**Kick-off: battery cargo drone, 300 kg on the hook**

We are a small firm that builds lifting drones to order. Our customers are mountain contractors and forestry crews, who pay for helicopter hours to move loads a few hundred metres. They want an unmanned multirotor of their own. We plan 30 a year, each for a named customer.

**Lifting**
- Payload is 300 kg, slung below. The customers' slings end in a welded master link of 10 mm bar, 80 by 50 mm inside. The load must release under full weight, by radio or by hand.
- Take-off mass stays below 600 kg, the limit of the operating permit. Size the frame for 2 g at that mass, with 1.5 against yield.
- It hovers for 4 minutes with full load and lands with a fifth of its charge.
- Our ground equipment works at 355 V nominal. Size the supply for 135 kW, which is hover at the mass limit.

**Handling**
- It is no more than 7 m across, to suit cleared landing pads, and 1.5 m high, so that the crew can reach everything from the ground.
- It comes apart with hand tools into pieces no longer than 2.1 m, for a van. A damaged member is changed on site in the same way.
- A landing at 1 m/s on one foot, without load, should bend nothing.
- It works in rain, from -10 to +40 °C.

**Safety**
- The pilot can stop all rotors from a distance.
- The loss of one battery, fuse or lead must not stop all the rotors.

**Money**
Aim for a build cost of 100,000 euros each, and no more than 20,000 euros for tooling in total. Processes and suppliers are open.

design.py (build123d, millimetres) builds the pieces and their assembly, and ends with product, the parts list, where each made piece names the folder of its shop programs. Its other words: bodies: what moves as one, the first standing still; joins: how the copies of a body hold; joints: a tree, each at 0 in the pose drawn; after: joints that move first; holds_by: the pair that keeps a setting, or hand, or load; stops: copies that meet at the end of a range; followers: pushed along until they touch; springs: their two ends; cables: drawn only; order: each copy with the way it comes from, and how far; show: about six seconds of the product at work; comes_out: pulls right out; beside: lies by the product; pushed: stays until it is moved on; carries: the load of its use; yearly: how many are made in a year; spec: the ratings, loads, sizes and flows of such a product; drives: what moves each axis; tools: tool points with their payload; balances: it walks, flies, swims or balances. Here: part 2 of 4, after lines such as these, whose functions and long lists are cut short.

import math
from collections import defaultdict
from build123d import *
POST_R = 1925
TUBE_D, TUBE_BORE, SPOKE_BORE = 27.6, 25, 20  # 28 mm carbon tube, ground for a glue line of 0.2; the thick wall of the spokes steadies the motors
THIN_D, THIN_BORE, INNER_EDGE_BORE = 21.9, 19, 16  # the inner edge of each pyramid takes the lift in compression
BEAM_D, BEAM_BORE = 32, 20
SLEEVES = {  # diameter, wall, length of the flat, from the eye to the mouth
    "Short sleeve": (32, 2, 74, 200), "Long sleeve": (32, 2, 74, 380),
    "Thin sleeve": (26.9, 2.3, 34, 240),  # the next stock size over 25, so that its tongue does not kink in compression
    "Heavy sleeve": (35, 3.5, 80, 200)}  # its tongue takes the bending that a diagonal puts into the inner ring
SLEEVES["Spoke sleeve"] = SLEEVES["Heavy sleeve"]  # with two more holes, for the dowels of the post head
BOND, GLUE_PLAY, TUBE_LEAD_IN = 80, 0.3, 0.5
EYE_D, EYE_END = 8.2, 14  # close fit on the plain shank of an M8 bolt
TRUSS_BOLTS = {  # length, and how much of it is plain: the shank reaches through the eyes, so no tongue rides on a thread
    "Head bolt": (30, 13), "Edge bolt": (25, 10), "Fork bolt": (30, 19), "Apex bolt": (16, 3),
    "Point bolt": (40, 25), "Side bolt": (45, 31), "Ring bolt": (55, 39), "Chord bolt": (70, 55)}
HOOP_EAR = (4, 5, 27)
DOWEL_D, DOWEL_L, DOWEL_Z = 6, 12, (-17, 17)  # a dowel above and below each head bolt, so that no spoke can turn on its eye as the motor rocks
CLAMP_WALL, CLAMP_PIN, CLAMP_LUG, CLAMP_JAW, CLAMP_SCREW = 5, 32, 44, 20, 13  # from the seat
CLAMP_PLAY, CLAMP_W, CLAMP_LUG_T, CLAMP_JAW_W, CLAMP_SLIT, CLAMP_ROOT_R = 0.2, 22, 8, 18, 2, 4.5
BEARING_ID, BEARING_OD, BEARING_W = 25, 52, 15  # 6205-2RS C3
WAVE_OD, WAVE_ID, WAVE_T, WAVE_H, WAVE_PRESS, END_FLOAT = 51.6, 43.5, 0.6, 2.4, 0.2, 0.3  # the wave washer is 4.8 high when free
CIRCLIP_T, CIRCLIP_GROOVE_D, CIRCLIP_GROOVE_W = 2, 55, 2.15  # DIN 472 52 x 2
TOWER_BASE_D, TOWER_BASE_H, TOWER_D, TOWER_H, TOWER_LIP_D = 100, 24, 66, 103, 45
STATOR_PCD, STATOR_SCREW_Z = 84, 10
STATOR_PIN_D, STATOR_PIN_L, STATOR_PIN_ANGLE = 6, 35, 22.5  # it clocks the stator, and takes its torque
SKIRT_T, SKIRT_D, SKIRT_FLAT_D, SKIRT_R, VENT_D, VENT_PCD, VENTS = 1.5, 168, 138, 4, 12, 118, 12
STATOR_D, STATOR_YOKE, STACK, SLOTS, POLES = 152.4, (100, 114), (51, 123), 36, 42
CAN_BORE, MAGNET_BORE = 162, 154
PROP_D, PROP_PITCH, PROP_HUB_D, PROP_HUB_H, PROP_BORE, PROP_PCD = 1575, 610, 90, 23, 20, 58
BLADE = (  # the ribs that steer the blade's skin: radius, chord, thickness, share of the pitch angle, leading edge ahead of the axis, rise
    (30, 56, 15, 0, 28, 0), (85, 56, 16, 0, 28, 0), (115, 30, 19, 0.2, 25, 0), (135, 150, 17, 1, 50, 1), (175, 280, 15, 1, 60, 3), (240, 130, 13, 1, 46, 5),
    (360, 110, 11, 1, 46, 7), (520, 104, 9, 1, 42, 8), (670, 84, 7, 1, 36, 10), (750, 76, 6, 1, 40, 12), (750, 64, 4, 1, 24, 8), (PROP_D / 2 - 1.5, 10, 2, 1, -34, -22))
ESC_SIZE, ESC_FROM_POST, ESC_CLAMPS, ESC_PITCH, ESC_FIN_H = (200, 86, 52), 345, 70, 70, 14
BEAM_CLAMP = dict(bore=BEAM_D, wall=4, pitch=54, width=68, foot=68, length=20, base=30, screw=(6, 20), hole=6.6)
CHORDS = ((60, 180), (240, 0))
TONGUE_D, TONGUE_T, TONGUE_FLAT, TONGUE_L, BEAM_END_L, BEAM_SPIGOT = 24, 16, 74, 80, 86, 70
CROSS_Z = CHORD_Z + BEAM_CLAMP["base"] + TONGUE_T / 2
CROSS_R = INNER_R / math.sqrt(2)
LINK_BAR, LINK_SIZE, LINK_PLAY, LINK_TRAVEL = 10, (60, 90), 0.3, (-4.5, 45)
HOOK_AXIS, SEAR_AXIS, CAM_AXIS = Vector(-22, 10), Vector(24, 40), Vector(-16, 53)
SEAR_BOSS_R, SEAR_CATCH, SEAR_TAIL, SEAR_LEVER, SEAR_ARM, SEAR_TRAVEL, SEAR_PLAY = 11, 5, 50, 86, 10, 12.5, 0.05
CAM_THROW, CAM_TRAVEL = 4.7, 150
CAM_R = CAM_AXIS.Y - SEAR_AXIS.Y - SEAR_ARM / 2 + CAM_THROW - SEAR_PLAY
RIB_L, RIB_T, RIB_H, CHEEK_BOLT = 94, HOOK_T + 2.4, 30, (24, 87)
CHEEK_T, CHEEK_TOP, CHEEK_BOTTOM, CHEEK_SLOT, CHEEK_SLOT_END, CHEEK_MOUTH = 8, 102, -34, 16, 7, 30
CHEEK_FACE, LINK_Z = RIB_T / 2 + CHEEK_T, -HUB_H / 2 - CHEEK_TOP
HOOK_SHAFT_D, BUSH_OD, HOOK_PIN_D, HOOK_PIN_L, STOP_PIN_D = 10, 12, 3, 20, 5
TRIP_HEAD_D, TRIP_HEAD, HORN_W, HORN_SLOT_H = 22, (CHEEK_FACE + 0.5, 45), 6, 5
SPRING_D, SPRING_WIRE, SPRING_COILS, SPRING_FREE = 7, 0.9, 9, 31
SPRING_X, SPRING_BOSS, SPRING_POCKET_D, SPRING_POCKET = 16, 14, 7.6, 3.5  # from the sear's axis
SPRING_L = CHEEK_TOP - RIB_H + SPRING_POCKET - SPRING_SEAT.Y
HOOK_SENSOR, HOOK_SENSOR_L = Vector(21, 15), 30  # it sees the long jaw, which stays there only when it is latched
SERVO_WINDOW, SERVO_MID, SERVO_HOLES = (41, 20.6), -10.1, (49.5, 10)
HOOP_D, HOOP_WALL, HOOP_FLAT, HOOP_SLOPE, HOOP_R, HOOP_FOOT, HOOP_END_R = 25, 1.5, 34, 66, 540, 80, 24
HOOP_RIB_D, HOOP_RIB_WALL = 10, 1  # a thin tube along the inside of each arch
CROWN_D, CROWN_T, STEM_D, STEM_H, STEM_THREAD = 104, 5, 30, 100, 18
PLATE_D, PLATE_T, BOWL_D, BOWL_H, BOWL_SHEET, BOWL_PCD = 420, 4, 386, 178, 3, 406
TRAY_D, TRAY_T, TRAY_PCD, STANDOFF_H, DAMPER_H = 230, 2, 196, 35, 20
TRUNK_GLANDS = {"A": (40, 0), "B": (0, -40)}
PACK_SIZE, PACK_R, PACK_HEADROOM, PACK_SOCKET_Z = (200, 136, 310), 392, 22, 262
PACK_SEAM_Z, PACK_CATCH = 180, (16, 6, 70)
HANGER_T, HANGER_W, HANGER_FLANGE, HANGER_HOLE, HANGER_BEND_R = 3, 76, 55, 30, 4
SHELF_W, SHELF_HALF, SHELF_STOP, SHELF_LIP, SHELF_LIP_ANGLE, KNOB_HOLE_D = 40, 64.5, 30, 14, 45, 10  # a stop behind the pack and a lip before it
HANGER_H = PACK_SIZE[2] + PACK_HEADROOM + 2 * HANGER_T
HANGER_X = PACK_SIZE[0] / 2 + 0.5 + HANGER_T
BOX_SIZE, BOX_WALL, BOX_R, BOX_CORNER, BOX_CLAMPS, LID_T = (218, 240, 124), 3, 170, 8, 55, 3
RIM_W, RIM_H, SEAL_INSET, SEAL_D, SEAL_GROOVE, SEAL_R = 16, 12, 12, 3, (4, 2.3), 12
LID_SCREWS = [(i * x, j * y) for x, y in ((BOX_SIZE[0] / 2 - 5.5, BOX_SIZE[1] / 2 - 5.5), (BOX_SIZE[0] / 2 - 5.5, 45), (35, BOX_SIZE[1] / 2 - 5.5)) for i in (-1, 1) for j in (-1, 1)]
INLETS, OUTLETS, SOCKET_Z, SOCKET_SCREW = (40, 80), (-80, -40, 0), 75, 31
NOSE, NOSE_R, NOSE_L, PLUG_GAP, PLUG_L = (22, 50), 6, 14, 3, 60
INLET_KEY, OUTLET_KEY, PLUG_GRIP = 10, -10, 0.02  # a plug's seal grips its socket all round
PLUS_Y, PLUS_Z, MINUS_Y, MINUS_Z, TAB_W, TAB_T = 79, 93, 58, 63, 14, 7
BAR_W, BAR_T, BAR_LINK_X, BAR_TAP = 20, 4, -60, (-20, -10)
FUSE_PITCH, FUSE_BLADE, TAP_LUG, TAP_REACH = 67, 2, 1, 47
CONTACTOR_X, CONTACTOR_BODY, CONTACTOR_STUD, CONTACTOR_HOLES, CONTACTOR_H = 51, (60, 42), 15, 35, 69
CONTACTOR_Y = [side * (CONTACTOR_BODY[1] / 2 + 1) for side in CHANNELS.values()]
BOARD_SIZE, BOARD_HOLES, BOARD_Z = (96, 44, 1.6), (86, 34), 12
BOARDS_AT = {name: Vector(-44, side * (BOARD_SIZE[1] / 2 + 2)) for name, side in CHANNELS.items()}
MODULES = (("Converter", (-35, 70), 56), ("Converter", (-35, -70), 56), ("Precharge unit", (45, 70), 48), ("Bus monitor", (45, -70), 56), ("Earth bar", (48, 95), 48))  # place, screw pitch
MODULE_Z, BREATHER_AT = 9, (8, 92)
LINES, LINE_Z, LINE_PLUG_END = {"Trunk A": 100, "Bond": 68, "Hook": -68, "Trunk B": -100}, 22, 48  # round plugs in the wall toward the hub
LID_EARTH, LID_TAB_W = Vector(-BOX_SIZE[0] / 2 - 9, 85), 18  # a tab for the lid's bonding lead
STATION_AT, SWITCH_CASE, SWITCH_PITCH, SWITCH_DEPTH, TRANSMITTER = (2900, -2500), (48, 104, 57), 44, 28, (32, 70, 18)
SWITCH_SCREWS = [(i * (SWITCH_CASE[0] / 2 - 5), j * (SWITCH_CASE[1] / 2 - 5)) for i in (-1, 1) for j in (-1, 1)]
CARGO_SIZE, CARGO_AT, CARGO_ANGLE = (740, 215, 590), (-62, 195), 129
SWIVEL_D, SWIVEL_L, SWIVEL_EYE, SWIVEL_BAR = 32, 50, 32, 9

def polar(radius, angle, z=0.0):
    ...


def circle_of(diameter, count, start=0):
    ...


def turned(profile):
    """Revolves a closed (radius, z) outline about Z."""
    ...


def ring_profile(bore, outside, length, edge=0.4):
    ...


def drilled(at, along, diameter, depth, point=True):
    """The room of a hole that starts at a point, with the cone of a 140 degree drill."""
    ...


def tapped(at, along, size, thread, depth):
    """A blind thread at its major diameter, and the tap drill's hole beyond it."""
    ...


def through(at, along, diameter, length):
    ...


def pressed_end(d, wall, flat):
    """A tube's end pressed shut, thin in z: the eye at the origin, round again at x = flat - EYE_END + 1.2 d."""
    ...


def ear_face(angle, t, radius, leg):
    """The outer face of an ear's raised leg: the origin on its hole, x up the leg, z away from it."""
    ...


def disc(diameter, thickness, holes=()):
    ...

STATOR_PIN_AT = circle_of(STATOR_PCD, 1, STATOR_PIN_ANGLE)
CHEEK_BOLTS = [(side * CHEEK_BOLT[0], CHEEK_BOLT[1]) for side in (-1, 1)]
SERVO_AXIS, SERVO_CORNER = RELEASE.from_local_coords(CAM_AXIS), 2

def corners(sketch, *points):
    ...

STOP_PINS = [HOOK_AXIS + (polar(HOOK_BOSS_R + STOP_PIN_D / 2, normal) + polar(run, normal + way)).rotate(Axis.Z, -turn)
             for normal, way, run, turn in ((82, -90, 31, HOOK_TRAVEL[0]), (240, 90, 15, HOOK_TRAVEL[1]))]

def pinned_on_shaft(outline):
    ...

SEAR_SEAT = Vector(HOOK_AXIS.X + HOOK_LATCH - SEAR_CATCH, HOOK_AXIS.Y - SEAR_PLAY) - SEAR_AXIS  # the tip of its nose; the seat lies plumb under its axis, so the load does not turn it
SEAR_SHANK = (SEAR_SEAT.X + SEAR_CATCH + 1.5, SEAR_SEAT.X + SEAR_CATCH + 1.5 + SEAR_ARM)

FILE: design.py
def sear_outline(stock=0.0):
    """The cam presses the tail down, or a hand lifts the lever; the ramp under the nose lets the hook snap past."""
    (inner, outer), seat, half = SEAR_SHANK, SEAR_SEAT.Y + stock, SEAR_ARM / 2
    boss, heel = SPRING_X + SPRING_POCKET_D / 2 + 3, SEAR_SEAT.Y - 15
    tips = [(-SEAR_TAIL, half), (-SEAR_TAIL, -3), (SEAR_LEVER, half), (SEAR_LEVER, -half)]
    blends = [(-SEAR_BOSS_R, half), (-SEAR_BOSS_R / 2, SPRING_BOSS), (boss, SPRING_BOSS), (boss, half), (outer, -half), (outer, heel), (inner + 3, heel), (inner, -SEAR_BOSS_R)]
    with BuildSketch() as outline:
        Polygon(tips[0], tips[1], blends[7], (inner, seat), (SEAR_SEAT.X, seat), (SEAR_SEAT.X, SEAR_SEAT.Y - 1.5), *blends[6:3:-1], tips[3], tips[2], *blends[3::-1], align=None)
        fillet(corners(outline, *tips, *blends), 3)
        fillet(corners(outline, (inner, seat)), 1)
    return outline.sketch


def make_sear():
    with BuildPart() as sear:
        add(pinned_on_shaft(sear_outline()))
        add(drilled((SPRING_X, SPRING_BOSS, 0), (0, -1, 0), SPRING_POCKET_D, SPRING_POCKET, False), mode=Mode.SUBTRACT)
    return sear.part


def cam_outline():
    with BuildSketch() as outline:
        with Locations((0, CAM_THROW)):
            Circle(CAM_R)
    return outline.sketch


def make_trip_cam():
    return pinned_on_shaft(cam_outline())


def make_hook_cheek():
    """Its slot guides the load ring into the hook's notch, and keeps it there."""
    half, flare, top = RIB_L / 2, CHEEK_BOTTOM + 12, CHEEK_SLOT_END
    side = [(CHEEK_SLOT / 2, top), (CHEEK_SLOT / 2, flare), (CHEEK_MOUTH / 2, CHEEK_BOTTOM), (half - 20, CHEEK_BOTTOM), (half, CHEEK_BOTTOM + 26), (half, CHEEK_TOP)]
    with BuildPart() as cheek:
        with BuildSketch() as outline:
            Polygon(*side, *[(-x, y) for x, y in reversed(side)], align=None)
            fillet(corners(outline, *[(way * x, y) for x, y in side[2:] for way in (-1, 1)]), 5)
            for size, places in ((CHEEK_SLOT, [(0, top)]), (BUSH_OD, [HOOK_AXIS, SEAR_AXIS, CAM_AXIS]), (EYE_D, CHEEK_BOLTS), (STOP_PIN_D, STOP_PINS), (8, [HOOK_SENSOR])):  # the last is M8 x 1
                with Locations(*places):
                    Circle(size / 2, mode=Mode.SUBTRACT)
        extrude(amount=CHEEK_T)
    return cheek.part


PIVOT_R = HOOK_SHAFT_D / 2 - 0.02
HOOK_SHAFT_PROFILE = [(0, -CHEEK_FACE), (PIVOT_R - 0.8, -CHEEK_FACE), (PIVOT_R, 0.8 - CHEEK_FACE), (PIVOT_R, CHEEK_FACE - 0.8), (PIVOT_R - 0.8, CHEEK_FACE), (0, CHEEK_FACE)]
TRIP_SHAFT_PROFILE = [*HOOK_SHAFT_PROFILE[:3], (PIVOT_R, TRIP_HEAD[0]), (TRIP_HEAD_D / 2, TRIP_HEAD[0]), (TRIP_HEAD_D / 2, TRIP_HEAD[1] - 0.5), (TRIP_HEAD_D / 2 - 0.5, TRIP_HEAD[1]), (0, TRIP_HEAD[1])]


def make_hook_shaft():
    with BuildPart() as shaft:
        add(turned(HOOK_SHAFT_PROFILE))
        add(through((0, 0, 0), (0, 1, 0), HOOK_PIN_D, 2 * HOOK_SHAFT_D), mode=Mode.SUBTRACT)
    return shaft.part


def make_trip_shaft():
    with BuildPart() as shaft:
        add(turned(TRIP_SHAFT_PROFILE))
        with Locations((0, 0, TRIP_HEAD[1])):
            Box(2 * TRIP_HEAD_D, HORN_W + 0.1, 2 * HORN_SLOT_H, mode=Mode.SUBTRACT)
        add(through((0, 0, 0), (0, 1, 0), HOOK_PIN_D, 2 * HOOK_SHAFT_D), mode=Mode.SUBTRACT)
    return shaft.part


def make_sear_spring():
    return ring(SPRING_D - 2 * SPRING_WIRE, SPRING_D, 0, SPRING_L)


# A hoop's lower eye is its origin; it rises toward -x.
HOOP_SEAT = ear_face(180 - HOOP_SLOPE, *HOOP_EAR)
HOOP_EYE = Vector(CROSS_R, 0, CROSS_Z + TONGUE_T / 2) + HOOP_SEAT.origin + HOOP_SEAT.z_dir * HOOP_WALL
HOOP_KNEE = HOOP_SEAT.x_dir * (HOOP_FOOT - EYE_END)
HOOP_CENTRE = HOOP_KNEE - HOOP_SEAT.z_dir * HOOP_R
HOOP_CREST = HOOP_CENTRE + Vector(0, 0, HOOP_R)
HOOP_TOP_EYE = Vector(HOOP_END_R + EYE_END - HOOP_EYE.X, 0, HOOP_CREST.Z)
CROWN_Z = HOOP_EYE.Z + HOOP_CREST.Z - HOOP_WALL - CROWN_T
PLATE_Z = CROWN_Z - STEM_H - PLATE_T
TRAY_Z = PLATE_Z - STANDOFF_H - DAMPER_H


def make_hoop():
    end, round_from = pressed_end(HOOP_D, HOOP_WALL, HOOP_FLAT), HOOP_FLAT - EYE_END + 1.2 * HOOP_D
    start = HOOP_SEAT.x_dir * round_from
    with BuildPart() as hoop:
        with BuildLine():
            Line(start, HOOP_KNEE)
            TangentArc(HOOP_KNEE, HOOP_CREST, tangent=HOOP_SEAT.x_dir)
            Line(HOOP_CREST, HOOP_TOP_EYE + Vector(round_from, 0, 0))
        with BuildSketch(Plane(start, x_dir=HOOP_SEAT.y_dir, z_dir=HOOP_SEAT.x_dir)):
            Circle(HOOP_D / 2)
            Circle(HOOP_D / 2 - HOOP_WALL, mode=Mode.SUBTRACT)
        sweep()
        add(Plane((0, 0, 0), x_dir=HOOP_SEAT.x_dir, z_dir=HOOP_SEAT.z_dir) * end)
        add(Pos(HOOP_TOP_EYE) * end)
    return hoop.part


HOOP_RIB_R = HOOP_R - (HOOP_D + HOOP_RIB_D) / 2


def make_hoop_rib():
    """It starts at the origin, under the hoop's crest, and runs down toward +x."""
    with BuildPart() as rib:
        with BuildSketch(Plane.YZ):
            Circle(HOOP_RIB_D / 2)
            Circle(HOOP_RIB_D / 2 - HOOP_RIB_WALL, mode=Mode.SUBTRACT)
        revolve(axis=Axis((0, 0, -HOOP_RIB_R), (0, 1, 0)), revolution_arc=HOOP_SLOPE)
    return rib.part


CROWN_HOLES = [(EYE_D, [(0, 0), *circle_of(2 * (HOOP_END_R + EYE_END), 4)])]
STEM_PROFILE = [(0, 0), (STEM_D / 2 - 0.5, 0), (STEM_D / 2, 0.5), (STEM_D / 2, STEM_H - 0.5), (STEM_D / 2 - 0.5, STEM_H), (0, STEM_H)]
PLATE_HOLES = [(EYE_D, [(0, 0)]), (16.2, list(TRUNK_GLANDS.values())), (4.5, circle_of(TRAY_PCD, 4, 45))]
BOWL_SCREWS = circle_of(BOWL_PCD, 6, 30)
TRAY_HOLES = [(4.5, circle_of(TRAY_PCD, 4, 45)), (24, circle_of(130, 4, 45))]


def make_crown_plate():
    return disc(CROWN_D, CROWN_T, CROWN_HOLES)


def make_stem():
    with BuildPart() as stem:
        add(turned(STEM_PROFILE))
        for z, way in ((0, 1), (STEM_H, -1)):
            add(tapped((0, 0, z), (0, 0, way), 8, STEM_THREAD, STEM_THREAD + 4), mode=Mode.SUBTRACT)
    return stem.part


def make_bowl_plate():
    return disc(PLATE_D, PLATE_T, [*PLATE_HOLES, (4.5, BOWL_SCREWS)])  # laminate, so that the satellite aerial beneath it receives


def make_avionics_tray():
    return disc(TRAY_D, TRAY_T, TRAY_HOLES)


BOWL_WALL = 1.7  # what forming leaves of the sheet


def bowl_body(skin):
    """A spherical cap on its rim at z = 0, grown by skin."""
    radius = ((BOWL_D / 2) ** 2 + BOWL_H ** 2) / (2 * BOWL_H)
    with BuildPart() as body:
        with Locations((0, 0, BOWL_H - radius)):
            Sphere(radius + skin)
        split(bisect_by=Plane.XY)
    return body.part


def make_bowl():
    with BuildPart() as bowl:
        add(bowl_body(BOWL_WALL))
        add(disc(PLATE_D, BOWL_WALL, [(4.5, BOWL_SCREWS)]))
        add(bowl_body(0), mode=Mode.SUBTRACT)
    return bowl.part


def turned_up(part, side, angle, leg):
    """Bends the shelf's end on that side upward."""
    end = part.faces().sort_by(Axis.Y)[-1 if side > 0 else 0]
    hinge = Axis((0, side * SHELF_HALF, HANGER_T + HANGER_BEND_R - HANGER_H), (side, 0, 0))
    revolve(end, hinge, angle)
    extrude(end.rotate(hinge, angle), amount=leg)


def make_pack_hanger():
    """A channel: the origin on the outer face of its web, level with its top; the flanges point to -x, and the pack's stop stands at +y."""
    with BuildPart() as hanger:
        with BuildSketch(Plane.XZ) as section:
            Rectangle(HANGER_FLANGE, HANGER_H, align=Align.MAX)
            fillet(section.vertices().group_by(Axis.X)[-1], HANGER_BEND_R + HANGER_T)
            with BuildSketch(mode=Mode.SUBTRACT) as inside:
                with Locations((-HANGER_T, -HANGER_T)):
                    Rectangle(HANGER_FLANGE, HANGER_H - 2 * HANGER_T, align=Align.MAX)
                fillet(inside.vertices().group_by(Axis.X)[-1], HANGER_BEND_R)
        extrude(amount=HANGER_W / 2, both=True)
        fillet(hanger.edges().filter_by(Axis.Z).group_by(Axis.X)[0].group_by(Axis.Z)[-1], 5)
        with Locations((-HANGER_FLANGE, 0, -HANGER_H)):
            Box(SHELF_W, 2 * SHELF_HALF, HANGER_T, align=(Align.MIN, Align.CENTER, Align.MIN))
        turned_up(hanger, 1, 90, SHELF_STOP)
        turned_up(hanger, -1, SHELF_LIP_ANGLE, SHELF_LIP)
        with Locations(*[(-HANGER_HOLE, side * BEAM_CLAMP["pitch"] / 2, 0) for side in (-1, 1)]):
            Hole(BEAM_CLAMP["hole"] / 2, HANGER_T)
        with Locations((-HANGER_HOLE, 0, -HANGER_H)):
            Hole(KNOB_HOLE_D / 2, HANGER_T)
    return hanger.part


def make_left_pack_hanger():
    with BuildPart() as hanger:
        add(mirror(make_pack_hanger(), Plane.XZ, mode=Mode.PRIVATE))
    return hanger.part


BOARD_SCREWS = [(i * BOARD_HOLES[0] / 2, j * BOARD_HOLES[1] / 2) for i in (-1, 1) for j in (-1, 1)]
MODULE_SCREWS = [[(x + side * pitch / 2, y) for side in (-1, 1)] for _, (x, y), pitch in MODULES]
CONTACTOR_SCREWS, CONTACTOR_Z = [(CONTACTOR_X + side * CONTACTOR_HOLES, y) for y in CONTACTOR_Y for side in (-1, 1)], PLUS_Z - CONTACTOR_H
OUTLET_STUDS, INLET_STUDS = ([(CONTACTOR_X + side * CONTACTOR_STUD, y) for y in CONTACTOR_Y] for side in (-1, 1))
LID_HOLES = [(4.5, LID_SCREWS), (BEAM_CLAMP["hole"], [(i * BOX_CLAMPS, j * BEAM_CLAMP["pitch"] / 2) for i in (-1, 1) for j in (-1, 1)])]


def seal_line(grow=0.0):
    with BuildSketch() as line:
        RectangleRounded(BOX_SIZE[0] - 2 * (SEAL_INSET - grow), BOX_SIZE[1] - 2 * (SEAL_INSET - grow), SEAL_R + grow)
    return line.sketch


def make_power_case():
    length, width, height = BOX_SIZE
    bosses = ((BOARD_Z, [(board.X + x, board.Y + y) for board in BOARDS_AT.values() for x, y in BOARD_SCREWS]), (MODULE_Z, sum(MODULE_SCREWS, [])))
    with BuildPart() as case:
        with BuildSketch():
            RectangleRounded(length, width, BOX_CORNER)
        extrude(amount=height)
        with BuildSketch(Plane.XY.offset(BOX_WALL)):
            RectangleRounded(length - 2 * BOX_WALL, width - 2 * BOX_WALL, BOX_CORNER - BOX_WALL)
        extrude(amount=height - RIM_H - BOX_WALL, mode=Mode.SUBTRACT)
        with BuildSketch(Plane.XY.offset(height)):
            add(seal_line(SEAL_INSET - RIM_W))
        extrude(amount=-RIM_H, mode=Mode.SUBTRACT)
        with BuildSketch(Plane.XY.offset(height)):
            add(seal_line(SEAL_GROOVE[0] / 2))
            add(seal_line(-SEAL_GROOVE[0] / 2), mode=Mode.SUBTRACT)
        extrude(amount=-SEAL_GROOVE[1], mode=Mode.SUBTRACT)
        with BuildSketch():
            with Locations(*[(CONTACTOR_X + side * CONTACTOR_HOLES, 0) for side in (-1, 1)]):
                RectangleRounded(14, 2 * CONTACTOR_Y[0] + 20, 4)
        extrude(amount=CONTACTOR_Z)
        with Locations(*[(x, y, height) for x, y in LID_SCREWS], *[(x, y, CONTACTOR_Z) for x, y in CONTACTOR_SCREWS]):
            Hole(2.5, 9)  # for heat-set inserts M4
        for top, places in bosses:
            with BuildSketch():
                with Locations(*places):
                    Circle(3.7)
            extrude(amount=top)
            with Locations(*[(x, y, top) for x, y in places]):
                Hole(1.15, top - 1.5)
        with Locations((*BREATHER_AT, 0)):
            Hole(6.2, BOX_WALL)
        with BuildSketch(Plane.XZ):
            with Locations(*[(x, SOCKET_Z) for x in INLETS + OUTLETS]):
                RectangleRounded(NOSE[0] + 0.6, NOSE[1] + 0.6, NOSE_R + 0.3)
                with GridLocations(0, 2 * SOCKET_SCREW, 1, 2):
                    Circle(2.25)
        extrude(amount=width / 2, both=True, mode=Mode.SUBTRACT)
        for y in LINES.values():
            add(through((-length / 2, y, LINE_Z), (1, 0, 0), 16.4, 2 * BOX_WALL + 1), mode=Mode.SUBTRACT)
    return case.part


def make_switch_case():
    length, width, height = SWITCH_CASE
    with BuildPart() as case:
        with BuildSketch():
            RectangleRounded(length, width, 5)
        extrude(amount=height)
        with BuildSketch(Plane.XY.offset(BOX_WALL)):
            RectangleRounded(length - 2 * BOX_WALL, width - 2 * BOX_WALL, 2)
            with Locations(*SWITCH_SCREWS):
                RectangleRounded(10, 10, 2.5, mode=Mode.SUBTRACT)
        extrude(amount=height, mode=Mode.SUBTRACT)
        with Locations(*[(x, y, height) for x, y in SWITCH_SCREWS]):
            Hole(1.15, 9)
        with Locations((0, width / 2 - 8, 0)):
            Hole(1.5, BOX_WALL)  # drain
    return case.part


def plate(length, width, thickness, corner, holes):
    with BuildPart() as part:
        with BuildSketch():
            RectangleRounded(length, width, corner)
            for size, places in holes:
                with Locations(*places):
                    Circle(size / 2, mode=Mode.SUBTRACT)
        extrude(amount=thickness)
    return part.part


def make_power_lid():
    with BuildPart() as lid:
        add(plate(*BOX_SIZE[:2], LID_T, BOX_CORNER, LID_HOLES))
        with BuildSketch():
            with Locations(LID_EARTH):
                SlotCenterPoint((LID_TAB_W / 4, 0), (0, 0), LID_TAB_W)
                Circle(2.75, mode=Mode.SUBTRACT)
        extrude(amount=LID_T)
    return lid.part


def make_switch_lid():
    return plate(*SWITCH_CASE[:2], LID_T, 5, [(3.2, SWITCH_SCREWS), (16.2, [(0, side * SWITCH_PITCH / 2) for side in (-1, 1)])])


def both_walls(xs, y):
    return [(x, side * y) for side in (1, -1) for x in xs]


def copper_bar(strips, holes):
    """Strips (x0, x1, y, width) cut as one."""
    with BuildPart() as bar:
        with BuildSketch() as outline:
            for x0, x1, y, width in strips:
                with Locations(((x0 + x1) / 2, y)):
                    Rectangle(x1 - x0, width)
            fillet(outline.vertices(), 3)
            for size, places in holes:
                with Locations(*places):
                    Circle(size / 2, mode=Mode.SUBTRACT)
        extrude(amount=BAR_T)
    return bar.part


FUSE_Y, BAR_END = PLUS_Y - FUSE_PITCH, BAR_W / 2


def make_bus_bar():
    """The minus bar, on the lower tabs of all ten sockets."""
    rails = [(OUTLETS[0] - BAR_END, INLETS[-1] + BAR_END, side * MINUS_Y, BAR_W) for side in (-1, 1)]
    return copper_bar([*rails, (BAR_LINK_X - BAR_END, BAR_LINK_X + BAR_END, 0, 2 * MINUS_Y)], [(6.6, both_walls(INLETS + OUTLETS, MINUS_Y))])


def make_inlet_bar():
    """Plus, from the four packs to both contactors."""
    spine = CONTACTOR_X + CONTACTOR_STUD
    arms = [(INLETS[0] - BAR_END, INLETS[-1] + BAR_END, side * PLUS_Y, BAR_W) for side in (-1, 1)]
    return copper_bar([*arms, (spine - BAR_END, spine + BAR_END, 0, 2 * PLUS_Y)], [(6.6, both_walls(INLETS, PLUS_Y)), (8.5, INLET_STUDS)])


def make_outlet_bar():
    """Plus, from both contactors to the six fuses."""
    stud = CONTACTOR_X - CONTACTOR_STUD
    strips = [(OUTLETS[0] - BAR_END, stud, 0, 2 * FUSE_Y + BAR_W), (stud - BAR_END, stud + BAR_END, 0, 2 * CONTACTOR_Y[0] + BAR_W)]
    return copper_bar(strips, [(6.6, [*both_walls(OUTLETS, FUSE_Y), BAR_TAP]), (8.5, OUTLET_STUDS)])


def make_safety_board():
    return plate(*BOARD_SIZE, 3, [(3.2, BOARD_SCREWS)])


# ================================================================ bought pieces
ON_BASE, HANGING = (Align.CENTER, Align.CENTER, Align.MIN), (Align.CENTER, Align.CENTER, Align.MAX)
SOCKET_HEADS = {4: (7, 3), 5: (8.5, 4), 6: (10, 5), 8: (13, 6), 10: (16, 8)}  # head diameter, key
BUTTON_HEADS = {4: (7.6, 2.2, 2.5), 5: (9.5, 2.75, 3), 8: (14, 4.4, 5)}  # head diameter, height, key
LOCK_NUTS = {4: (7, 3.2, 5), 5: (8, 4.7, 6.2), 6: (10, 5.2, 7), 8: (13, 6.8, 9.2)}  # across flats, hexagon, whole height


def keyed(profile, top, key, depth):
    with BuildPart() as screw:
        add(turned(profile))
        with BuildSketch(Plane.XY.offset(top)):
            RegularPolygon(key / 2, 6, major_radius=False)
        extrude(amount=-depth, mode=Mode.SUBTRACT)
    return screw.part


def make_cap_screw(d, length):
    head, key = SOCKET_HEADS[d]
    return keyed([(0, -length), (d / 2, -length), (d / 2, 0), (head / 2, 0), (head / 2, d), (0, d)], d, key, 0.55 * d)


def make_button_screw(d, length):
    head, high, key = BUTTON_HEADS[d]
    return keyed([(0, -length), (d / 2, -length), (d / 2, 0), (head / 2, 0), (head / 2, 0.3 * high), (0.65 * key, high), (0, high)], high, key, 0.6 * high)


def make_countersunk_screw():
    return keyed([(0, -10), (2, -10), (2, -2.48), (4.48, 0), (0, 0)], 0, 2.5, 1.8)


def make_tapping_screw():
    return turned([(0, -9.5), (0.3, -9.5), (1.45, -7.2), (1.45, 0), (2.75, 0), (2.75, 1.4), (1.8, 2.4), (0, 2.4)])


def hexagon(flats, height, bore):
    with BuildPart() as nut:
        with BuildSketch():
            RegularPolygon(flats / 2, 6, major_radius=False)
            Circle(bore / 2, mode=Mode.SUBTRACT)
        extrude(amount=height)
    return nut.part


def ring(bore, outside, z0, z1):
    return turned([(bore / 2, z0), (outside / 2, z0), (outside / 2, z1), (bore / 2, z1)])


def make_lock_nut(d):
    flats, high, whole = LOCK_NUTS[d]
    return hexagon(flats, high, d) + ring(d, 0.9 * flats, high, whole)


def make_spring_pin(d, length):
    return ring(0.6 * d, d, -length / 2, length / 2)


def make_spoke_dowel():
    return turned([(0, 0), *ring_profile(0, DOWEL_D, DOWEL_L, 0.6)[1:5], (0, DOWEL_L)])


LUG_HOLE, LUG_PALM, LUG_PALM_T, LUG_END, LUG_TUBE, LUG_BARREL = 5.3, 8.5, 1.7, 15.75, 4.8, 7


def make_earth_lug():
    """Its palm lies on z = 0, and its lead leaves along +x."""
    with BuildPart() as lug:
        with BuildSketch():
            Circle(LUG_PALM / 2)
            Rectangle(LUG_PALM / 2, LUG_PALM, align=(Align.MIN, Align.CENTER))
            Circle(LUG_HOLE / 2, mode=Mode.SUBTRACT)
        extrude(amount=LUG_PALM_T)
        with BuildSketch(Plane.YZ.offset(LUG_PALM / 2)):
            with Locations((0, LUG_PALM_T / 2)):
                RectangleRounded(LUG_PALM, LUG_PALM_T, 0.3)
        with BuildSketch(Plane.YZ.offset(LUG_END - LUG_BARREL)) as barrel:
            with Locations((0, LUG_TUBE / 2)):
                RectangleRounded(LUG_TUBE, LUG_TUBE, 2)
        loft()
        extrude(barrel.sketch, amount=LUG_BARREL)
    return lug.part


def make_carbon_tube(d, bore, length):
    with BuildPart() as tube:
        with BuildSketch(Plane.YZ):
            Circle(d / 2)
            Circle(bore / 2, mode=Mode.SUBTRACT)
        extrude(amount=length)
        chamfer(tube.edges().filter_by(GeomType.CIRCLE).group_by(SortBy.RADIUS)[-1], TUBE_LEAD_IN)
    return tube.part


def make_bearing_inner():
    return turned(ring_profile(BEARING_ID, 33.6, BEARING_W, 0.6))

def make_bearing_outer():
    a, b, c = 34.2 / 2, 45 / 2, BEARING_OD / 2
    return turned([(a, 0.3), (b, 0.3), (b, 0), (c - 0.6, 0), (c, 0.6), (c, BEARING_W - 0.6), (c - 0.6, BEARING_W), (b, BEARING_W), (b, BEARING_W - 0.3), (a, BEARING_W - 0.3)])


def make_wave_washer():
    wave, turns = (WAVE_H - WAVE_T) / 2 + WAVE_PRESS, range(0, 360, 10)
    rims = [Edge.make_spline([polar(d / 2, a, wave + wave * math.cos(math.radians(3 * a))) for a in turns], periodic=True) for d in (WAVE_ID, WAVE_OD)]
    with BuildPart() as washer:
        extrude(Face.make_surface_from_curves(*rims), amount=WAVE_T, dir=(0, 0, 1))
    return washer.part


def make_circlip():
    with BuildPart() as clip:
        with BuildSketch():
            Circle(CIRCLIP_GROOVE_D / 2)
            with Locations((0, -0.9)):
                Circle(CIRCLIP_GROOVE_D / 2 - 3.8, mode=Mode.SUBTRACT)
            with Locations((-6.3, -23.4), (6.3, -23.4)):
                Circle(3)
                Circle(1.25, mode=Mode.SUBTRACT)
            Rectangle(7.6, CIRCLIP_GROOVE_D, align=(Align.CENTER, Align.MAX), mode=Mode.SUBTRACT)
        extrude(amount=CIRCLIP_T)
    return clip.part


STATOR_FOOT_Z, TOOTH_W, END_TURN = TOWER_BASE_H + SKIRT_T, 5, 8


def make_stator_core():
    """Laminations on a spoked hub, open for the cooling air."""
    with BuildPart() as core:
        add(ring(TOWER_D, 96, STATOR_FOOT_Z, STATOR_FOOT_Z + 12))
        add(ring(TOWER_D, TOWER_D + 8, STATOR_FOOT_Z, TOWER_H))
        with BuildSketch(Plane.XY.offset(STACK[0])):
            with PolarLocations((TOWER_D + STATOR_YOKE[1]) / 4, 6):
                Rectangle(20, 5)
        extrude(amount=TOWER_H - STACK[0])
        with BuildSketch(Plane.XY.offset(STACK[0])):
            Circle(STATOR_YOKE[1] / 2)
            with PolarLocations(STATOR_YOKE[0] / 2, SLOTS):
                Rectangle(STATOR_D / 2, TOOTH_W, align=(Align.MIN, Align.CENTER))
            Circle(STATOR_D / 2, mode=Mode.INTERSECT)
            Circle(STATOR_YOKE[0] / 2, mode=Mode.SUBTRACT)
        extrude(amount=STACK[1] - STACK[0])
        with Locations(*[(x, y, STATOR_FOOT_Z) for x, y in circle_of(STATOR_PCD, 4)]):
            Hole(2.5, 12)
        with Locations(*[(x, y, STATOR_FOOT_Z) for x, y in STATOR_PIN_AT]):
            Hole(STATOR_PIN_D / 2, 12)
    return core.part


def make_stator_winding():
    """A coil on each tooth, joined by the ring of phase links beneath."""
    inner, height = STATOR_YOKE[1] / 2 + 0.3, STACK[1] - STACK[0]
    with BuildPart() as coil:
        with BuildSketch(Plane.YZ.offset(inner)):
            with Locations((0, sum(STACK) / 2)):
                SlotOverall(height + 2 * END_TURN, 9.6, rotation=90)
                Rectangle(TOOTH_W + 0.2, height, mode=Mode.SUBTRACT)
        extrude(amount=STATOR_D / 2 - 2 - inner)
    with BuildPart() as winding:
        with PolarLocations(0, SLOTS):
            add(coil.part)
        add(ring(2 * inner - 4, 2 * inner + 10, STACK[0] - END_TURN - 2, STACK[0] - END_TURN + 2))
    return winding.part


def make_magnet_ring():
    with BuildPart() as magnets:
        with BuildSketch(Plane.XY.offset(STACK[0])):
            Circle(CAN_BORE / 2 - 0.05)
            Circle(MAGNET_BORE / 2, mode=Mode.SUBTRACT)
            with PolarLocations(MAGNET_BORE / 2, POLES):
                Rectangle(6.8, 2, mode=Mode.SUBTRACT)
        extrude(amount=STACK[1] - STACK[0])
    return magnets.part


def make_propeller(hand):
    """hand = 1 turns anticlockwise seen from above; the hub stands on z = 0."""
    back, face = [], []
    for radius, chord, thick, share, lead, rise in BLADE:
        pitch = share * math.degrees(math.atan(PROP_PITCH / (2 * math.pi * radius)))
        camber, tail = 0.06 * share * chord, 0.4 + 0.4 * thick * (1 - share)
        rib = Pos(radius, 0, PROP_HUB_H / 2 + rise) * Rot(hand * pitch, 0, 0)
        for net, side in ((back, 1), (face, -1)):
            aerofoil = ((lead, 0), (lead, side * 0.6 * thick), (lead - 0.4 * chord, camber + side * 0.7 * thick), (lead - chord, side * tail))
            net.append([(rib * Pos(0, hand * u, w)).position for u, w in aerofoil])
    skin = [Face.make_bezier_surface(net) for net in (back, face, [[a[-1], b[-1]] for a, b in zip(back, face)])]
    ends = [Face(Wire([Edge.make_bezier(*back[k]), Edge.make_line(back[k][-1], face[k][-1]), Edge.make_bezier(*face[k])])) for k in (0, -1)]
    blade = Solid(Shell(skin + ends)).fix()
    with BuildPart() as propeller:
        Cylinder(PROP_HUB_D / 2, PROP_HUB_H, rotation=(0, 0, 90), align=ON_BASE)
        fillet(propeller.edges().filter_by(GeomType.CIRCLE), 4)
        with PolarLocations(0, 2):
            add(blade)
        Hole(PROP_BORE / 2, 2 * PROP_HUB_H)
        with PolarLocations(PROP_PCD / 2, 6):
            Hole(4.2, 2 * PROP_HUB_H)
    return propeller.part


ESC_SCREWS = [(i * ESC_CLAMPS, j * ESC_PITCH / 2) for i in (-1, 1) for j in (-1, 1)]


def make_speed_controller():
    """It hangs below z = 0, fins upward; phases leave at +x, supply and signal at -x."""
    length, width, height = ESC_SIZE
    with BuildPart() as esc:
        Box(length, width, height, align=HANGING)
        fillet(esc.edges().filter_by(Axis.Z), 8)
        chamfer(esc.edges().group_by(Axis.Z)[0], 4)
        with Locations(*[(x, 0, 0) for x in (-91, -83, *range(-54, 55, 12), 83, 91)]):
            Box(5, width, 2 * ESC_FIN_H, mode=Mode.SUBTRACT)
        with Locations(*[(x, 0, -height) for x in range(-72, 73, 24)]):
            Box(14, width, 6, mode=Mode.SUBTRACT)
        with Locations(*ESC_SCREWS):
            Hole(2.5, 15)
    return esc.part


def make_phase_plug():
    return turned([(3.5, -22), (4.5, -22), (6.5, -14), (6.5, 14), (4.5, 22), (3.5, 22)])


DC_D, SIGNAL_D = 8, 4
LOOM = ((-DC_D / 2 - 0.2, 0, DC_D), (DC_D / 2 + 0.2, 0, DC_D), (-2.2, -5.7, SIGNAL_D), (2.2, -5.7, SIGNAL_D))  # plus, minus, signal and bonding lead: across, up, diameter
LOOM_DROP = TUBE_D / 2 + DC_D / 2 - 0.2
ARM_LOOM, TRUNK_D = (15, 24), 8  # beside and above an arm's axis
TRUNK_BESIDE = (9, 14)  # beside and under a hoop's axis, in the crooks of its rib
TIE_BUNDLES = {  # what a tie is drawn shut round, anticlockwise from the tube: across, up, diameter
    "Spoke tie": [(0, 0, TUBE_D), *[(across, up - LOOM_DROP, d) for across, up, d in (LOOM[0], *LOOM[2:], LOOM[1])]],
    "Arm tie": [(0, 0, BEAM_D), *[(ARM_LOOM[0] + across, ARM_LOOM[1] + up, d) for across, up, d in LOOM[1::-1]]],
    "Hoop tie": [(0, 0, HOOP_D + 0.05), (-TRUNK_BESIDE[0], -TRUNK_BESIDE[1], TRUNK_D), (0, HOOP_RIB_R - HOOP_R, HOOP_RIB_D + 0.05), (TRUNK_BESIDE[0], -TRUNK_BESIDE[1], TRUNK_D)]}


def taut_loop(bundle, grow):
    rounds = [(Vector(x, y), d / 2 + grow) for x, y, d in bundle]
    spans = list(zip(rounds, rounds[1:] + rounds[:1]))
    leaves = [math.degrees(math.atan2((b - a).Y, (b - a).X) - math.acos((r - s) / (b - a).length)) for (a, r), (b, s) in spans]
    with BuildSketch() as loop:
        with BuildLine():
            for k, ((a, r), (b, s)) in enumerate(spans):
                CenterArc(a, r, leaves[k - 1], (leaves[k] - leaves[k - 1]) % 360)
                Line(a + polar(r, leaves[k]), b + polar(s, leaves[k]))
        make_face()
    return loop.sketch


def make_cable_tie(bundle):
    """The tube lies along z; the head sits on the side away from the cables."""
    outside, inside = taut_loop(bundle, 1.3), taut_loop(bundle, 0)
    with BuildPart() as tie:
        with BuildSketch():
            add(outside)
            with Locations((0, -math.copysign(bundle[0][2] / 2 + 3, bundle[1][1]))):
                Rectangle(7, 5)
            add(inside, mode=Mode.SUBTRACT)
        extrude(amount=2.4, both=True)
    return tie.part


RUBBER_GROMMET_HOLE = 12  # hole in the panel
RUBBER_GROMMET_T = 1.5  # panel thickness
RUBBER_GROMMET_BORE = 8  # bore, for the cable
RUBBER_GROMMET_OD = 16  # flange diameter
RUBBER_GROMMET_F = 2  # flange thickness, each side
RUBBER_GROMMET_H = 5.5  # height over all
RUBBER_GROMMET_SKIN = 0  # skin that closes the bore at the outer face, 0 if open


def make_rubber_grommet_grommet():
    with BuildPart() as grommet:
        with Locations((0, 0, RUBBER_GROMMET_F / 2), (0, 0, -RUBBER_GROMMET_T - RUBBER_GROMMET_F / 2)):
            Cylinder(RUBBER_GROMMET_OD / 2, RUBBER_GROMMET_F)
        fillet(grommet.edges(), 0.4 * RUBBER_GROMMET_F)
        with Locations((0, 0, -RUBBER_GROMMET_T / 2)):
            Cylinder(RUBBER_GROMMET_HOLE / 2, RUBBER_GROMMET_T)  # the groove that the panel sits in
        with Locations((0, 0, RUBBER_GROMMET_F - RUBBER_GROMMET_SKIN)):
            Cylinder(RUBBER_GROMMET_BORE / 2, RUBBER_GROMMET_H - RUBBER_GROMMET_SKIN, align=(Align.CENTER, Align.CENTER, Align.MAX), mode=Mode.SUBTRACT)
        rims = grommet.edges().filter_by(GeomType.CIRCLE).filter_by(lambda e: abs(e.radius - RUBBER_GROMMET_BORE / 2) < 0.01).sort_by(Axis.Z)
        fillet(rims[:1] if RUBBER_GROMMET_SKIN else rims, 0.2 * RUBBER_GROMMET_F)
    return grommet.part


def make_hook_bush():
    return turned([(HOOK_SHAFT_D / 2, 1), (9, 1), (9, 0), (BUSH_OD / 2, 0), (BUSH_OD / 2, -CHEEK_T), (HOOK_SHAFT_D / 2, -CHEEK_T)])


def make_servo_case():
    """The ears bear on z = 0, and the output points to +z."""
    with BuildPart() as case:
        with BuildSketch(Plane.XY.offset(7.5)):
            with Locations((SERVO_MID, 0)):
                RectangleRounded(40.4, 20, SERVO_CORNER)
        extrude(amount=-36.7)
        with BuildSketch():
            with Locations((SERVO_MID, 0)):
                RectangleRounded(57, 20, 2)
                with GridLocations(*SERVO_HOLES, 2, 2):
                    Circle(2.2, mode=Mode.SUBTRACT)
        extrude(amount=-2.5)
        Cylinder(6.5, 9, align=ON_BASE)
        with Locations((0, 0, 9)):
            Hole(3.1, 4)
    return case.part


def make_servo_output():
    with BuildPart() as output:
        with Locations((0, 0, 5.2)):
            Cylinder(2.95, 6, align=ON_BASE)
        with Locations((0, 0, 10.2)):
            Box(18, HORN_W, 4, align=ON_BASE)
    return output.part


def make_load_ring():
    """An oblong link; the middle of its top bar is the origin."""
    with BuildPart() as link:
        with BuildSketch(Plane.YZ, mode=Mode.PRIVATE) as path:
            with Locations((0, -LINK_SIZE[1] / 2)):
                SlotOverall(LINK_SIZE[1], LINK_SIZE[0], rotation=90)
        line = Plane.YZ * path.sketch_local.wire()
        with BuildSketch(Plane(line @ 0, z_dir=line % 0)):
            Circle(LINK_BAR / 2)
        sweep(path=line)
    return link.part


SWIVEL_REACH = SWIVEL_L / 2 + SWIVEL_EYE - SWIVEL_BAR / 2  # from its middle to the far bar of an eye


def make_sling_swivel():
    """It lies along x."""
    with BuildPart() as swivel:
        Cylinder(SWIVEL_D / 2, SWIVEL_L, rotation=(0, 90, 0))
        chamfer(swivel.edges().filter_by(GeomType.CIRCLE), 2)
        with Locations(*[(side * (SWIVEL_REACH - SWIVEL_EYE / 2), 0, 0) for side in (-1, 1)]):
            Torus(SWIVEL_EYE / 2, SWIVEL_BAR / 2, rotation=(0, 0, 90))
    return swivel.part


CARGO_HANDLES = (-150, 150)


def make_cargo_case():
    length, width, height = CARGO_SIZE
    with BuildPart() as case:
        with BuildSketch(Plane.XZ):
            RectangleRounded(length, height, 55, align=(Align.CENTER, Align.MIN))
        extrude(amount=width / 2, both=True)
        fillet(case.edges().filter_by(lambda e: abs(abs(e.center().Y) - width / 2) < 0.01), 24)
        with BuildSketch(Plane.XZ):
            with Locations((0, height / 2)):
                Rectangle(2 * length, 2 * height)
                RectangleRounded(length - 6, height - 6, 52, mode=Mode.SUBTRACT)
        extrude(amount=2, both=True, mode=Mode.SUBTRACT)  # the seam between its shells
        with Locations(*[(x, 0, height) for x in CARGO_HANDLES]):
            Box(20, 120, 24)
    return case.part


def make_gland(size, cable_d, height):
    bore, flats = cable_d + 0.4, size + 3
    dome = turned([(bore / 2, 5.5), (flats / 2, 5.5), (flats / 2, height - 4), (flats / 2 - 3, height), (bore / 2, height)])
    return ring(bore, size, -10, 0) + hexagon(flats, 5.5, bore) + dome


def make_damper():
    """A hollow silicone bellows. Four of them hold the tray at 10 Hz, under half the rotors' lowest speed in flight."""
    bellows = [(6, 0), (6, 3), (9, 6), (9, DAMPER_H - 9), (6, DAMPER_H - 6), (6, DAMPER_H)]
    return turned([(0, -10), (2, -10), (2, 0), *bellows, (2, DAMPER_H), (2, DAMPER_H - 5), (0, DAMPER_H - 5)])


def case_of(length, width, height):
    with BuildPart() as case:
        with BuildSketch():
            RectangleRounded(length, width, 3)
        extrude(amount=height)
        chamfer(case.edges().group_by(Axis.Z)[-1], 1)
    return case.part


def make_flight_controller():
    with BuildPart() as controller:
        add(case_of(94, 44, 16))
        for x in (-21, 21):  # two controllers on one carrier
            add(Pos(x, 0, 0) * case_of(38, 38, 31))
    return controller.part


def make_receiver():
    return case_of(46, 26, 14)


def make_data_radio():
    return case_of(32, 70, 18)


def make_satellite_puck():
    return turned([(0, 0), (30, 0), (30, 10), (24, 16), (0, 16)])


PACK_KNOB = HANGER_X - HANGER_HOLE


def nose_outline(key, grip=0.0):
    """The face of a two-pole plug with signal pins; the groove's place tells a pack's plug from a rotor's."""
    with BuildSketch() as outline:
        RectangleRounded(NOSE[0] - 2 * grip, NOSE[1] - 2 * grip, NOSE_R - grip)
        with Locations((NOSE[0] / 2, key)):
            Rectangle(4, 4, mode=Mode.SUBTRACT)
    return outline.sketch


def socket_face(y, z):
    return Plane((0, y, z), x_dir=(-1, 0, 0), z_dir=(0, 1, 0))


def make_battery_pack():
    """It stands on z = 0, with a display window in front, a carrying handle, and four catches over the seam of its shells. Both poles lie in one keyed socket at +y, so it cannot be plugged in reversed."""
    length, width, height = PACK_SIZE
    nose = socket_face(width / 2, PACK_SOCKET_Z) * nose_outline(INLET_KEY)
    with BuildPart() as pack:
        Box(length, width, height, align=ON_BASE)
        chamfer(pack.edges(), 6)
        with Locations((0, 0, height)):
            Box(84, 22, 18, align=ON_BASE)
            Box(64, 22, 11, align=ON_BASE, mode=Mode.SUBTRACT)
        with Locations((25, -width / 2, height - 62)):
            Box(90, 8, 46, mode=Mode.SUBTRACT)
        for side in (-1, 1):
            with Locations((0, side * width / 2, PACK_SEAM_Z)):
                Box(length, 3, 3, mode=Mode.SUBTRACT)
            with Locations(*[(end * (length - PACK_CATCH[0] - 12) / 2, side * (width + PACK_CATCH[1]) / 2, PACK_SEAM_Z - 20) for end in (-1, 1)]):
                Box(*PACK_CATCH)
            add(drilled((side * PACK_KNOB, 0, 0), (0, 0, 1), 8, 16, False), mode=Mode.SUBTRACT)
        extrude(nose, amount=NOSE_L)
    return pack.part


def make_hand_knob():
    with BuildPart() as knob:
        add(turned([(0, -16), (4, -16), (4, 0), (8, 0), (8, 14), (16, 18), (16, 28), (13, 31), (0, 31)]))
        with PolarLocations(19, 6):
            Cylinder(5.5, 40, align=ON_BASE, mode=Mode.SUBTRACT)
    return knob.part


def make_power_plug(key):
    """It is pushed on along -z; its leads leave along +z."""
    with BuildPart() as plug:
        with BuildSketch():
            RectangleRounded(NOSE[0] + 6, NOSE[1] + 6, NOSE_R + 3)
        extrude(amount=PLUG_L)
        chamfer(plug.edges().group_by(Axis.Z)[-1], 2)
        with BuildSketch():
            add(nose_outline(key, PLUG_GRIP))
        extrude(amount=NOSE_L - PLUG_GAP, mode=Mode.SUBTRACT)
    return plug.part


SOCKET_FLANGE, SOCKET_DEPTH = 6, 22
SOCKET_TABS = [(y - BOX_SIZE[1] / 2 + BOX_WALL, z - SOCKET_Z) for y, z in ((PLUS_Y, PLUS_Z), (MINUS_Y, MINUS_Z))]


def make_power_socket(key):
    """Its sealed flange lies on y = 0, inside the wall; the nose points to +y, and two tabs to -y."""
    inward, nose = (Align.CENTER, Align.MAX, Align.CENTER), socket_face(0, 0) * nose_outline(key)
    with BuildPart() as socket:
        Box(NOSE[0] + 10, SOCKET_FLANGE, 2 * SOCKET_SCREW + 10, align=inward)
        Box(NOSE[0] + 2, SOCKET_DEPTH, NOSE[1], align=inward)
        extrude(nose, amount=BOX_WALL + NOSE_L)
        for y, z in SOCKET_TABS:
            with Locations((0, 0, z - TAB_T / 2)):
                Box(TAB_W, 8 - y, TAB_T, align=inward)
            add(drilled((0, y, z), (0, 0, -1), 6, TAB_T, False), mode=Mode.SUBTRACT)
        for side in (-1, 1):
            add(drilled((0, 0, side * SOCKET_SCREW), (0, -1, 0), 4, SOCKET_FLANGE, False), mode=Mode.SUBTRACT)
    return socket.part


def make_line_socket():
    return turned([(0, -12), (8, -12), (8, 0), (10, 0), (10, 3), (6, 3), (6, 14), (0, 14)])


def make_line_plug():
    return turned([(6 - PLUG_GRIP, 4), (9, 4), (9, 18), (8, 18), (8, 40), (5, LINE_PLUG_END), (0, LINE_PLUG_END), (0, 14), (6 - PLUG_GRIP, 14)])


def make_breather():
    return turned([(0, -10), (6, -10), (6, 0), (8.5, 0), (8.5, 5), (7, 6.5), (0, 6.5)])


def make_lid_seal():
    with BuildPart() as seal:
        with BuildSketch(Plane.XZ):
            with Locations((BOX_SIZE[0] / 2 - SEAL_INSET, SEAL_D / 2)):
                Circle(SEAL_D / 2)
        sweep(path=seal_line().wire())
    return seal.part


def make_contactor():
    with BuildPart() as contactor:
        with BuildSketch():
            RectangleRounded(2 * CONTACTOR_HOLES + 12, 20, 4)
            with GridLocations(2 * CONTACTOR_HOLES, 0, 2, 1):
                Circle(2.25, mode=Mode.SUBTRACT)
        extrude(amount=5)
        with BuildSketch():
            RectangleRounded(*CONTACTOR_BODY, 6)
        extrude(amount=CONTACTOR_H - 14)
        with GridLocations(2 * CONTACTOR_STUD, 0, 2, 1):
            Cylinder(8, CONTACTOR_H, align=ON_BASE)
            Cylinder(4, CONTACTOR_H + 17, align=ON_BASE)
    return contactor.part


def make_branch_fuse():
    with BuildPart() as fuse:
        add(plate(TAB_W, FUSE_PITCH + 16, FUSE_BLADE, 3, [(6.6, [(0, -FUSE_PITCH / 2), (0, FUSE_PITCH / 2)])]))
        add(through((0, 0, FUSE_BLADE / 2), (0, 1, 0), 20, 34))
    return fuse.part


def make_tap_fuse():
    """Its ring lug goes under a terminal's screw at the origin; the thin lead leaves downward from its far end."""
    with BuildPart() as holder:
        with BuildSketch():
            with Locations((5, 0)):
                SlotOverall(22, 12)
            Circle(3.3, mode=Mode.SUBTRACT)
        extrude(amount=TAP_LUG)
        with Locations((11, 0, TAP_LUG)):
            Box(TAP_REACH - 6, 13, 13, align=(Align.MIN, Align.CENTER, Align.MIN))
    return holder.part


def make_hook_sensor():
    return turned([(0, 0), (4, 0), (4, HOOK_SENSOR_L - 4), (3, HOOK_SENSOR_L), (0, HOOK_SENSOR_L)])


MODULE_H, MODULE_FLANGE = 20, 3


def make_module(width, pitch):
    with BuildPart() as module:
        add(plate(pitch + 8, width, MODULE_FLANGE, 3, [(3.2, [(-pitch / 2, 0), (pitch / 2, 0)])]))
        add(case_of(pitch - 10, width, MODULE_H))
    return module.part


def make_stop_button():
    return turned([(0, -SWITCH_DEPTH), (7.9, -SWITCH_DEPTH), (7.9, -10), (8, -10), (8, 0), (10, 0), (10, 5), (7, 5), (7, 13), (15, 15), (15, 22), (9, 27), (0, 27)])


def make_key_switch():
    with BuildPart() as switch:
        add(turned([(0, -SWITCH_DEPTH), (7.9, -SWITCH_DEPTH), (7.9, -10), (8, -10), (8, 0), (10, 0), (10, 3), (7, 6), (0, 6)]))
        Box(16, 2, 26, align=ON_BASE)
    return switch.part


# ================================================================ assembly: where each copy goes, and in which order
# Screws in tapped metal go in with thread-locker; all other bolts have lock nuts. The strap screws of a tube clamp are tightened to 5 N m (M6) and 2.5 N m (M5).
PLACES, JOINS, ORDER, CABLES, TUBES, FASTENERS = defaultdict(list), [], [], [], {}, {}
UP, DOWN = Vector(0, 0, 1), Vector(0, 0, -1)
FLIP = Rot(180, 0, 0)


def at(origin, z_dir, x_dir=None):
    return Plane(origin, x_dir=x_dir, z_dir=z_dir).location


def point(frame, *local):
    return (frame * Pos(Vector(*local))).position


def heading(frame, *local):
    return (point(frame, *local) - frame.position).normalized()


def numbers(vector, digits=3):
    return [round(v, digits) + 0.0 for v in vector]


def level(origin, along):
    """A frame with z along a level tube and y up."""
    return at(origin, along, UP.cross(along))


def put(piece, place):
    PLACES[piece].append(place)
    return f"{piece}-{len(PLACES[piece])}"


class Steps(list):
    """The steps of the whole or of one group. A way is given in the coordinates of the place beside it."""

    def fit(self, copies, place=Location(), way=UP, travel=60):
        self.append({"put": copies, "from": numbers(heading(place, way), 6), "travel": round(travel)})
        return copies

    def led_in(self, copy, place, *moves):
        """A copy that comes in by several straight moves, which are given from its place outward."""
        self.append({"put": [copy], "path": [numbers(point(place, move) - place.position) for move in moves]})

    def part(self, piece, place, way=UP, travel=60):
        return self.fit([put(piece, place)], place, way, travel)[0]

    def parts(self, piece, places, way=UP, travel=60):
        return self.fit([put(piece, place) for place in places], places[0], way, travel)

    def screws(self, d, length, places, kind="Screw", sideways=None):
        name = f"{kind} M{d}x{length}"
        FASTENERS[name] = f"{'ISO7380' if kind == 'Button screw' else 'ISO4762'} M{d}x{length}"
        if not sideways:
            return self.parts(name, places, UP, length + 2)
        for place in places:
            self.led_in(put(name, place), place, (0, 0, length + 2), sideways)

    def nuts(self, d, places, travel=18):
        FASTENERS[f"Lock nut M{d}"] = f"ISO10511 M{d}"
        return self.parts(f"Lock nut M{d}", places, UP, travel)

    def bolts(self, d, length, places, grip):
        self.screws(d, length, places)
        self.nuts(d, [place * Pos(0, 0, -grip) * FLIP for place in places], length - grip + 1)

    def truss_bolts(self, piece, places, grip=None):
        length = TRUSS_BOLTS[piece][0]
        bolts = self.parts(piece, places, UP, length + 2)
        if grip:
            self.nuts(8, [place * Pos(0, 0, -grip) * FLIP for place in places], length - grip + 1)
        return bolts

    def aside(self, name):
        name = f"{name} {sum(step.get('group', '').rpartition(' ')[0] == name for step in ORDER) + 1}"
        ORDER.append({"group": name, "steps": list(self)})
        return ["@" + name]


def join(a, b, how):
    JOINS.append([a, b, how])


def strut(name, a, b, sleeves, normals=(UP, UP), clamp=None):
    """A carbon tube bonded into two sleeves, from eye a to eye b. A diagonal's clamp is threaded on the first sleeve.

    It cures on a jig: a pin through each eye sets its length and twist, and a pin in each sleeve's stop hole sets the depth of the tube.
    Epoxy is injected at each glue port in turn, where the tube closes the bore, until it stands all round the mouth and shows at the stop hole."""
    along, steps = (b - a).normalized(), Steps()
    skip = [SLEEVES[sleeve][-1] - BOND for sleeve in sleeves]
    section = (THIN_D, INNER_EDGE_BORE if name == "Inner edge" else THIN_BORE) if sleeves[0] == "Thin sleeve" else (TUBE_D, SPOKE_BORE if sleeves[0] == "Spoke sleeve" else TUBE_BORE)
    TUBES[f"{name} tube"] = (*section, round((b - a).length - sum(skip)))
    first = steps.part(sleeves[0], at(a, normals[0], along))
    if clamp:
        join(steps.fit([put(f"{name} clamp", clamp)], way=along, travel=SLEEVES[sleeves[0]][-1])[0], first, "clamp")
        steps.screws(6, 20, [clamp * at((-SLEEVES[sleeves[0]][0] / 2 - CLAMP_SCREW, CLAMP_JAW_W / 2, 0), (0, 1, 0))])
    tube = steps.part(f"{name} tube", at(a + along * skip[0], normals[0], along), (1, 0, 0), BOND + 5)
    join(first, tube, "glue")
    join(steps.part(sleeves[1], at(b, normals[1], -along), (-1, 0, 0), BOND + 5), tube, "glue")
    return steps.aside(f"{name.lower()} strut"), tube


def unit_frame(angle):
    return Rot(0, 0, angle) * Pos(POST_R, 0, 0)


def carries_chord(angle):
    return any(angle in ends for ends in CHORDS)


LEGS, INNER_SPOKES = {}, {}
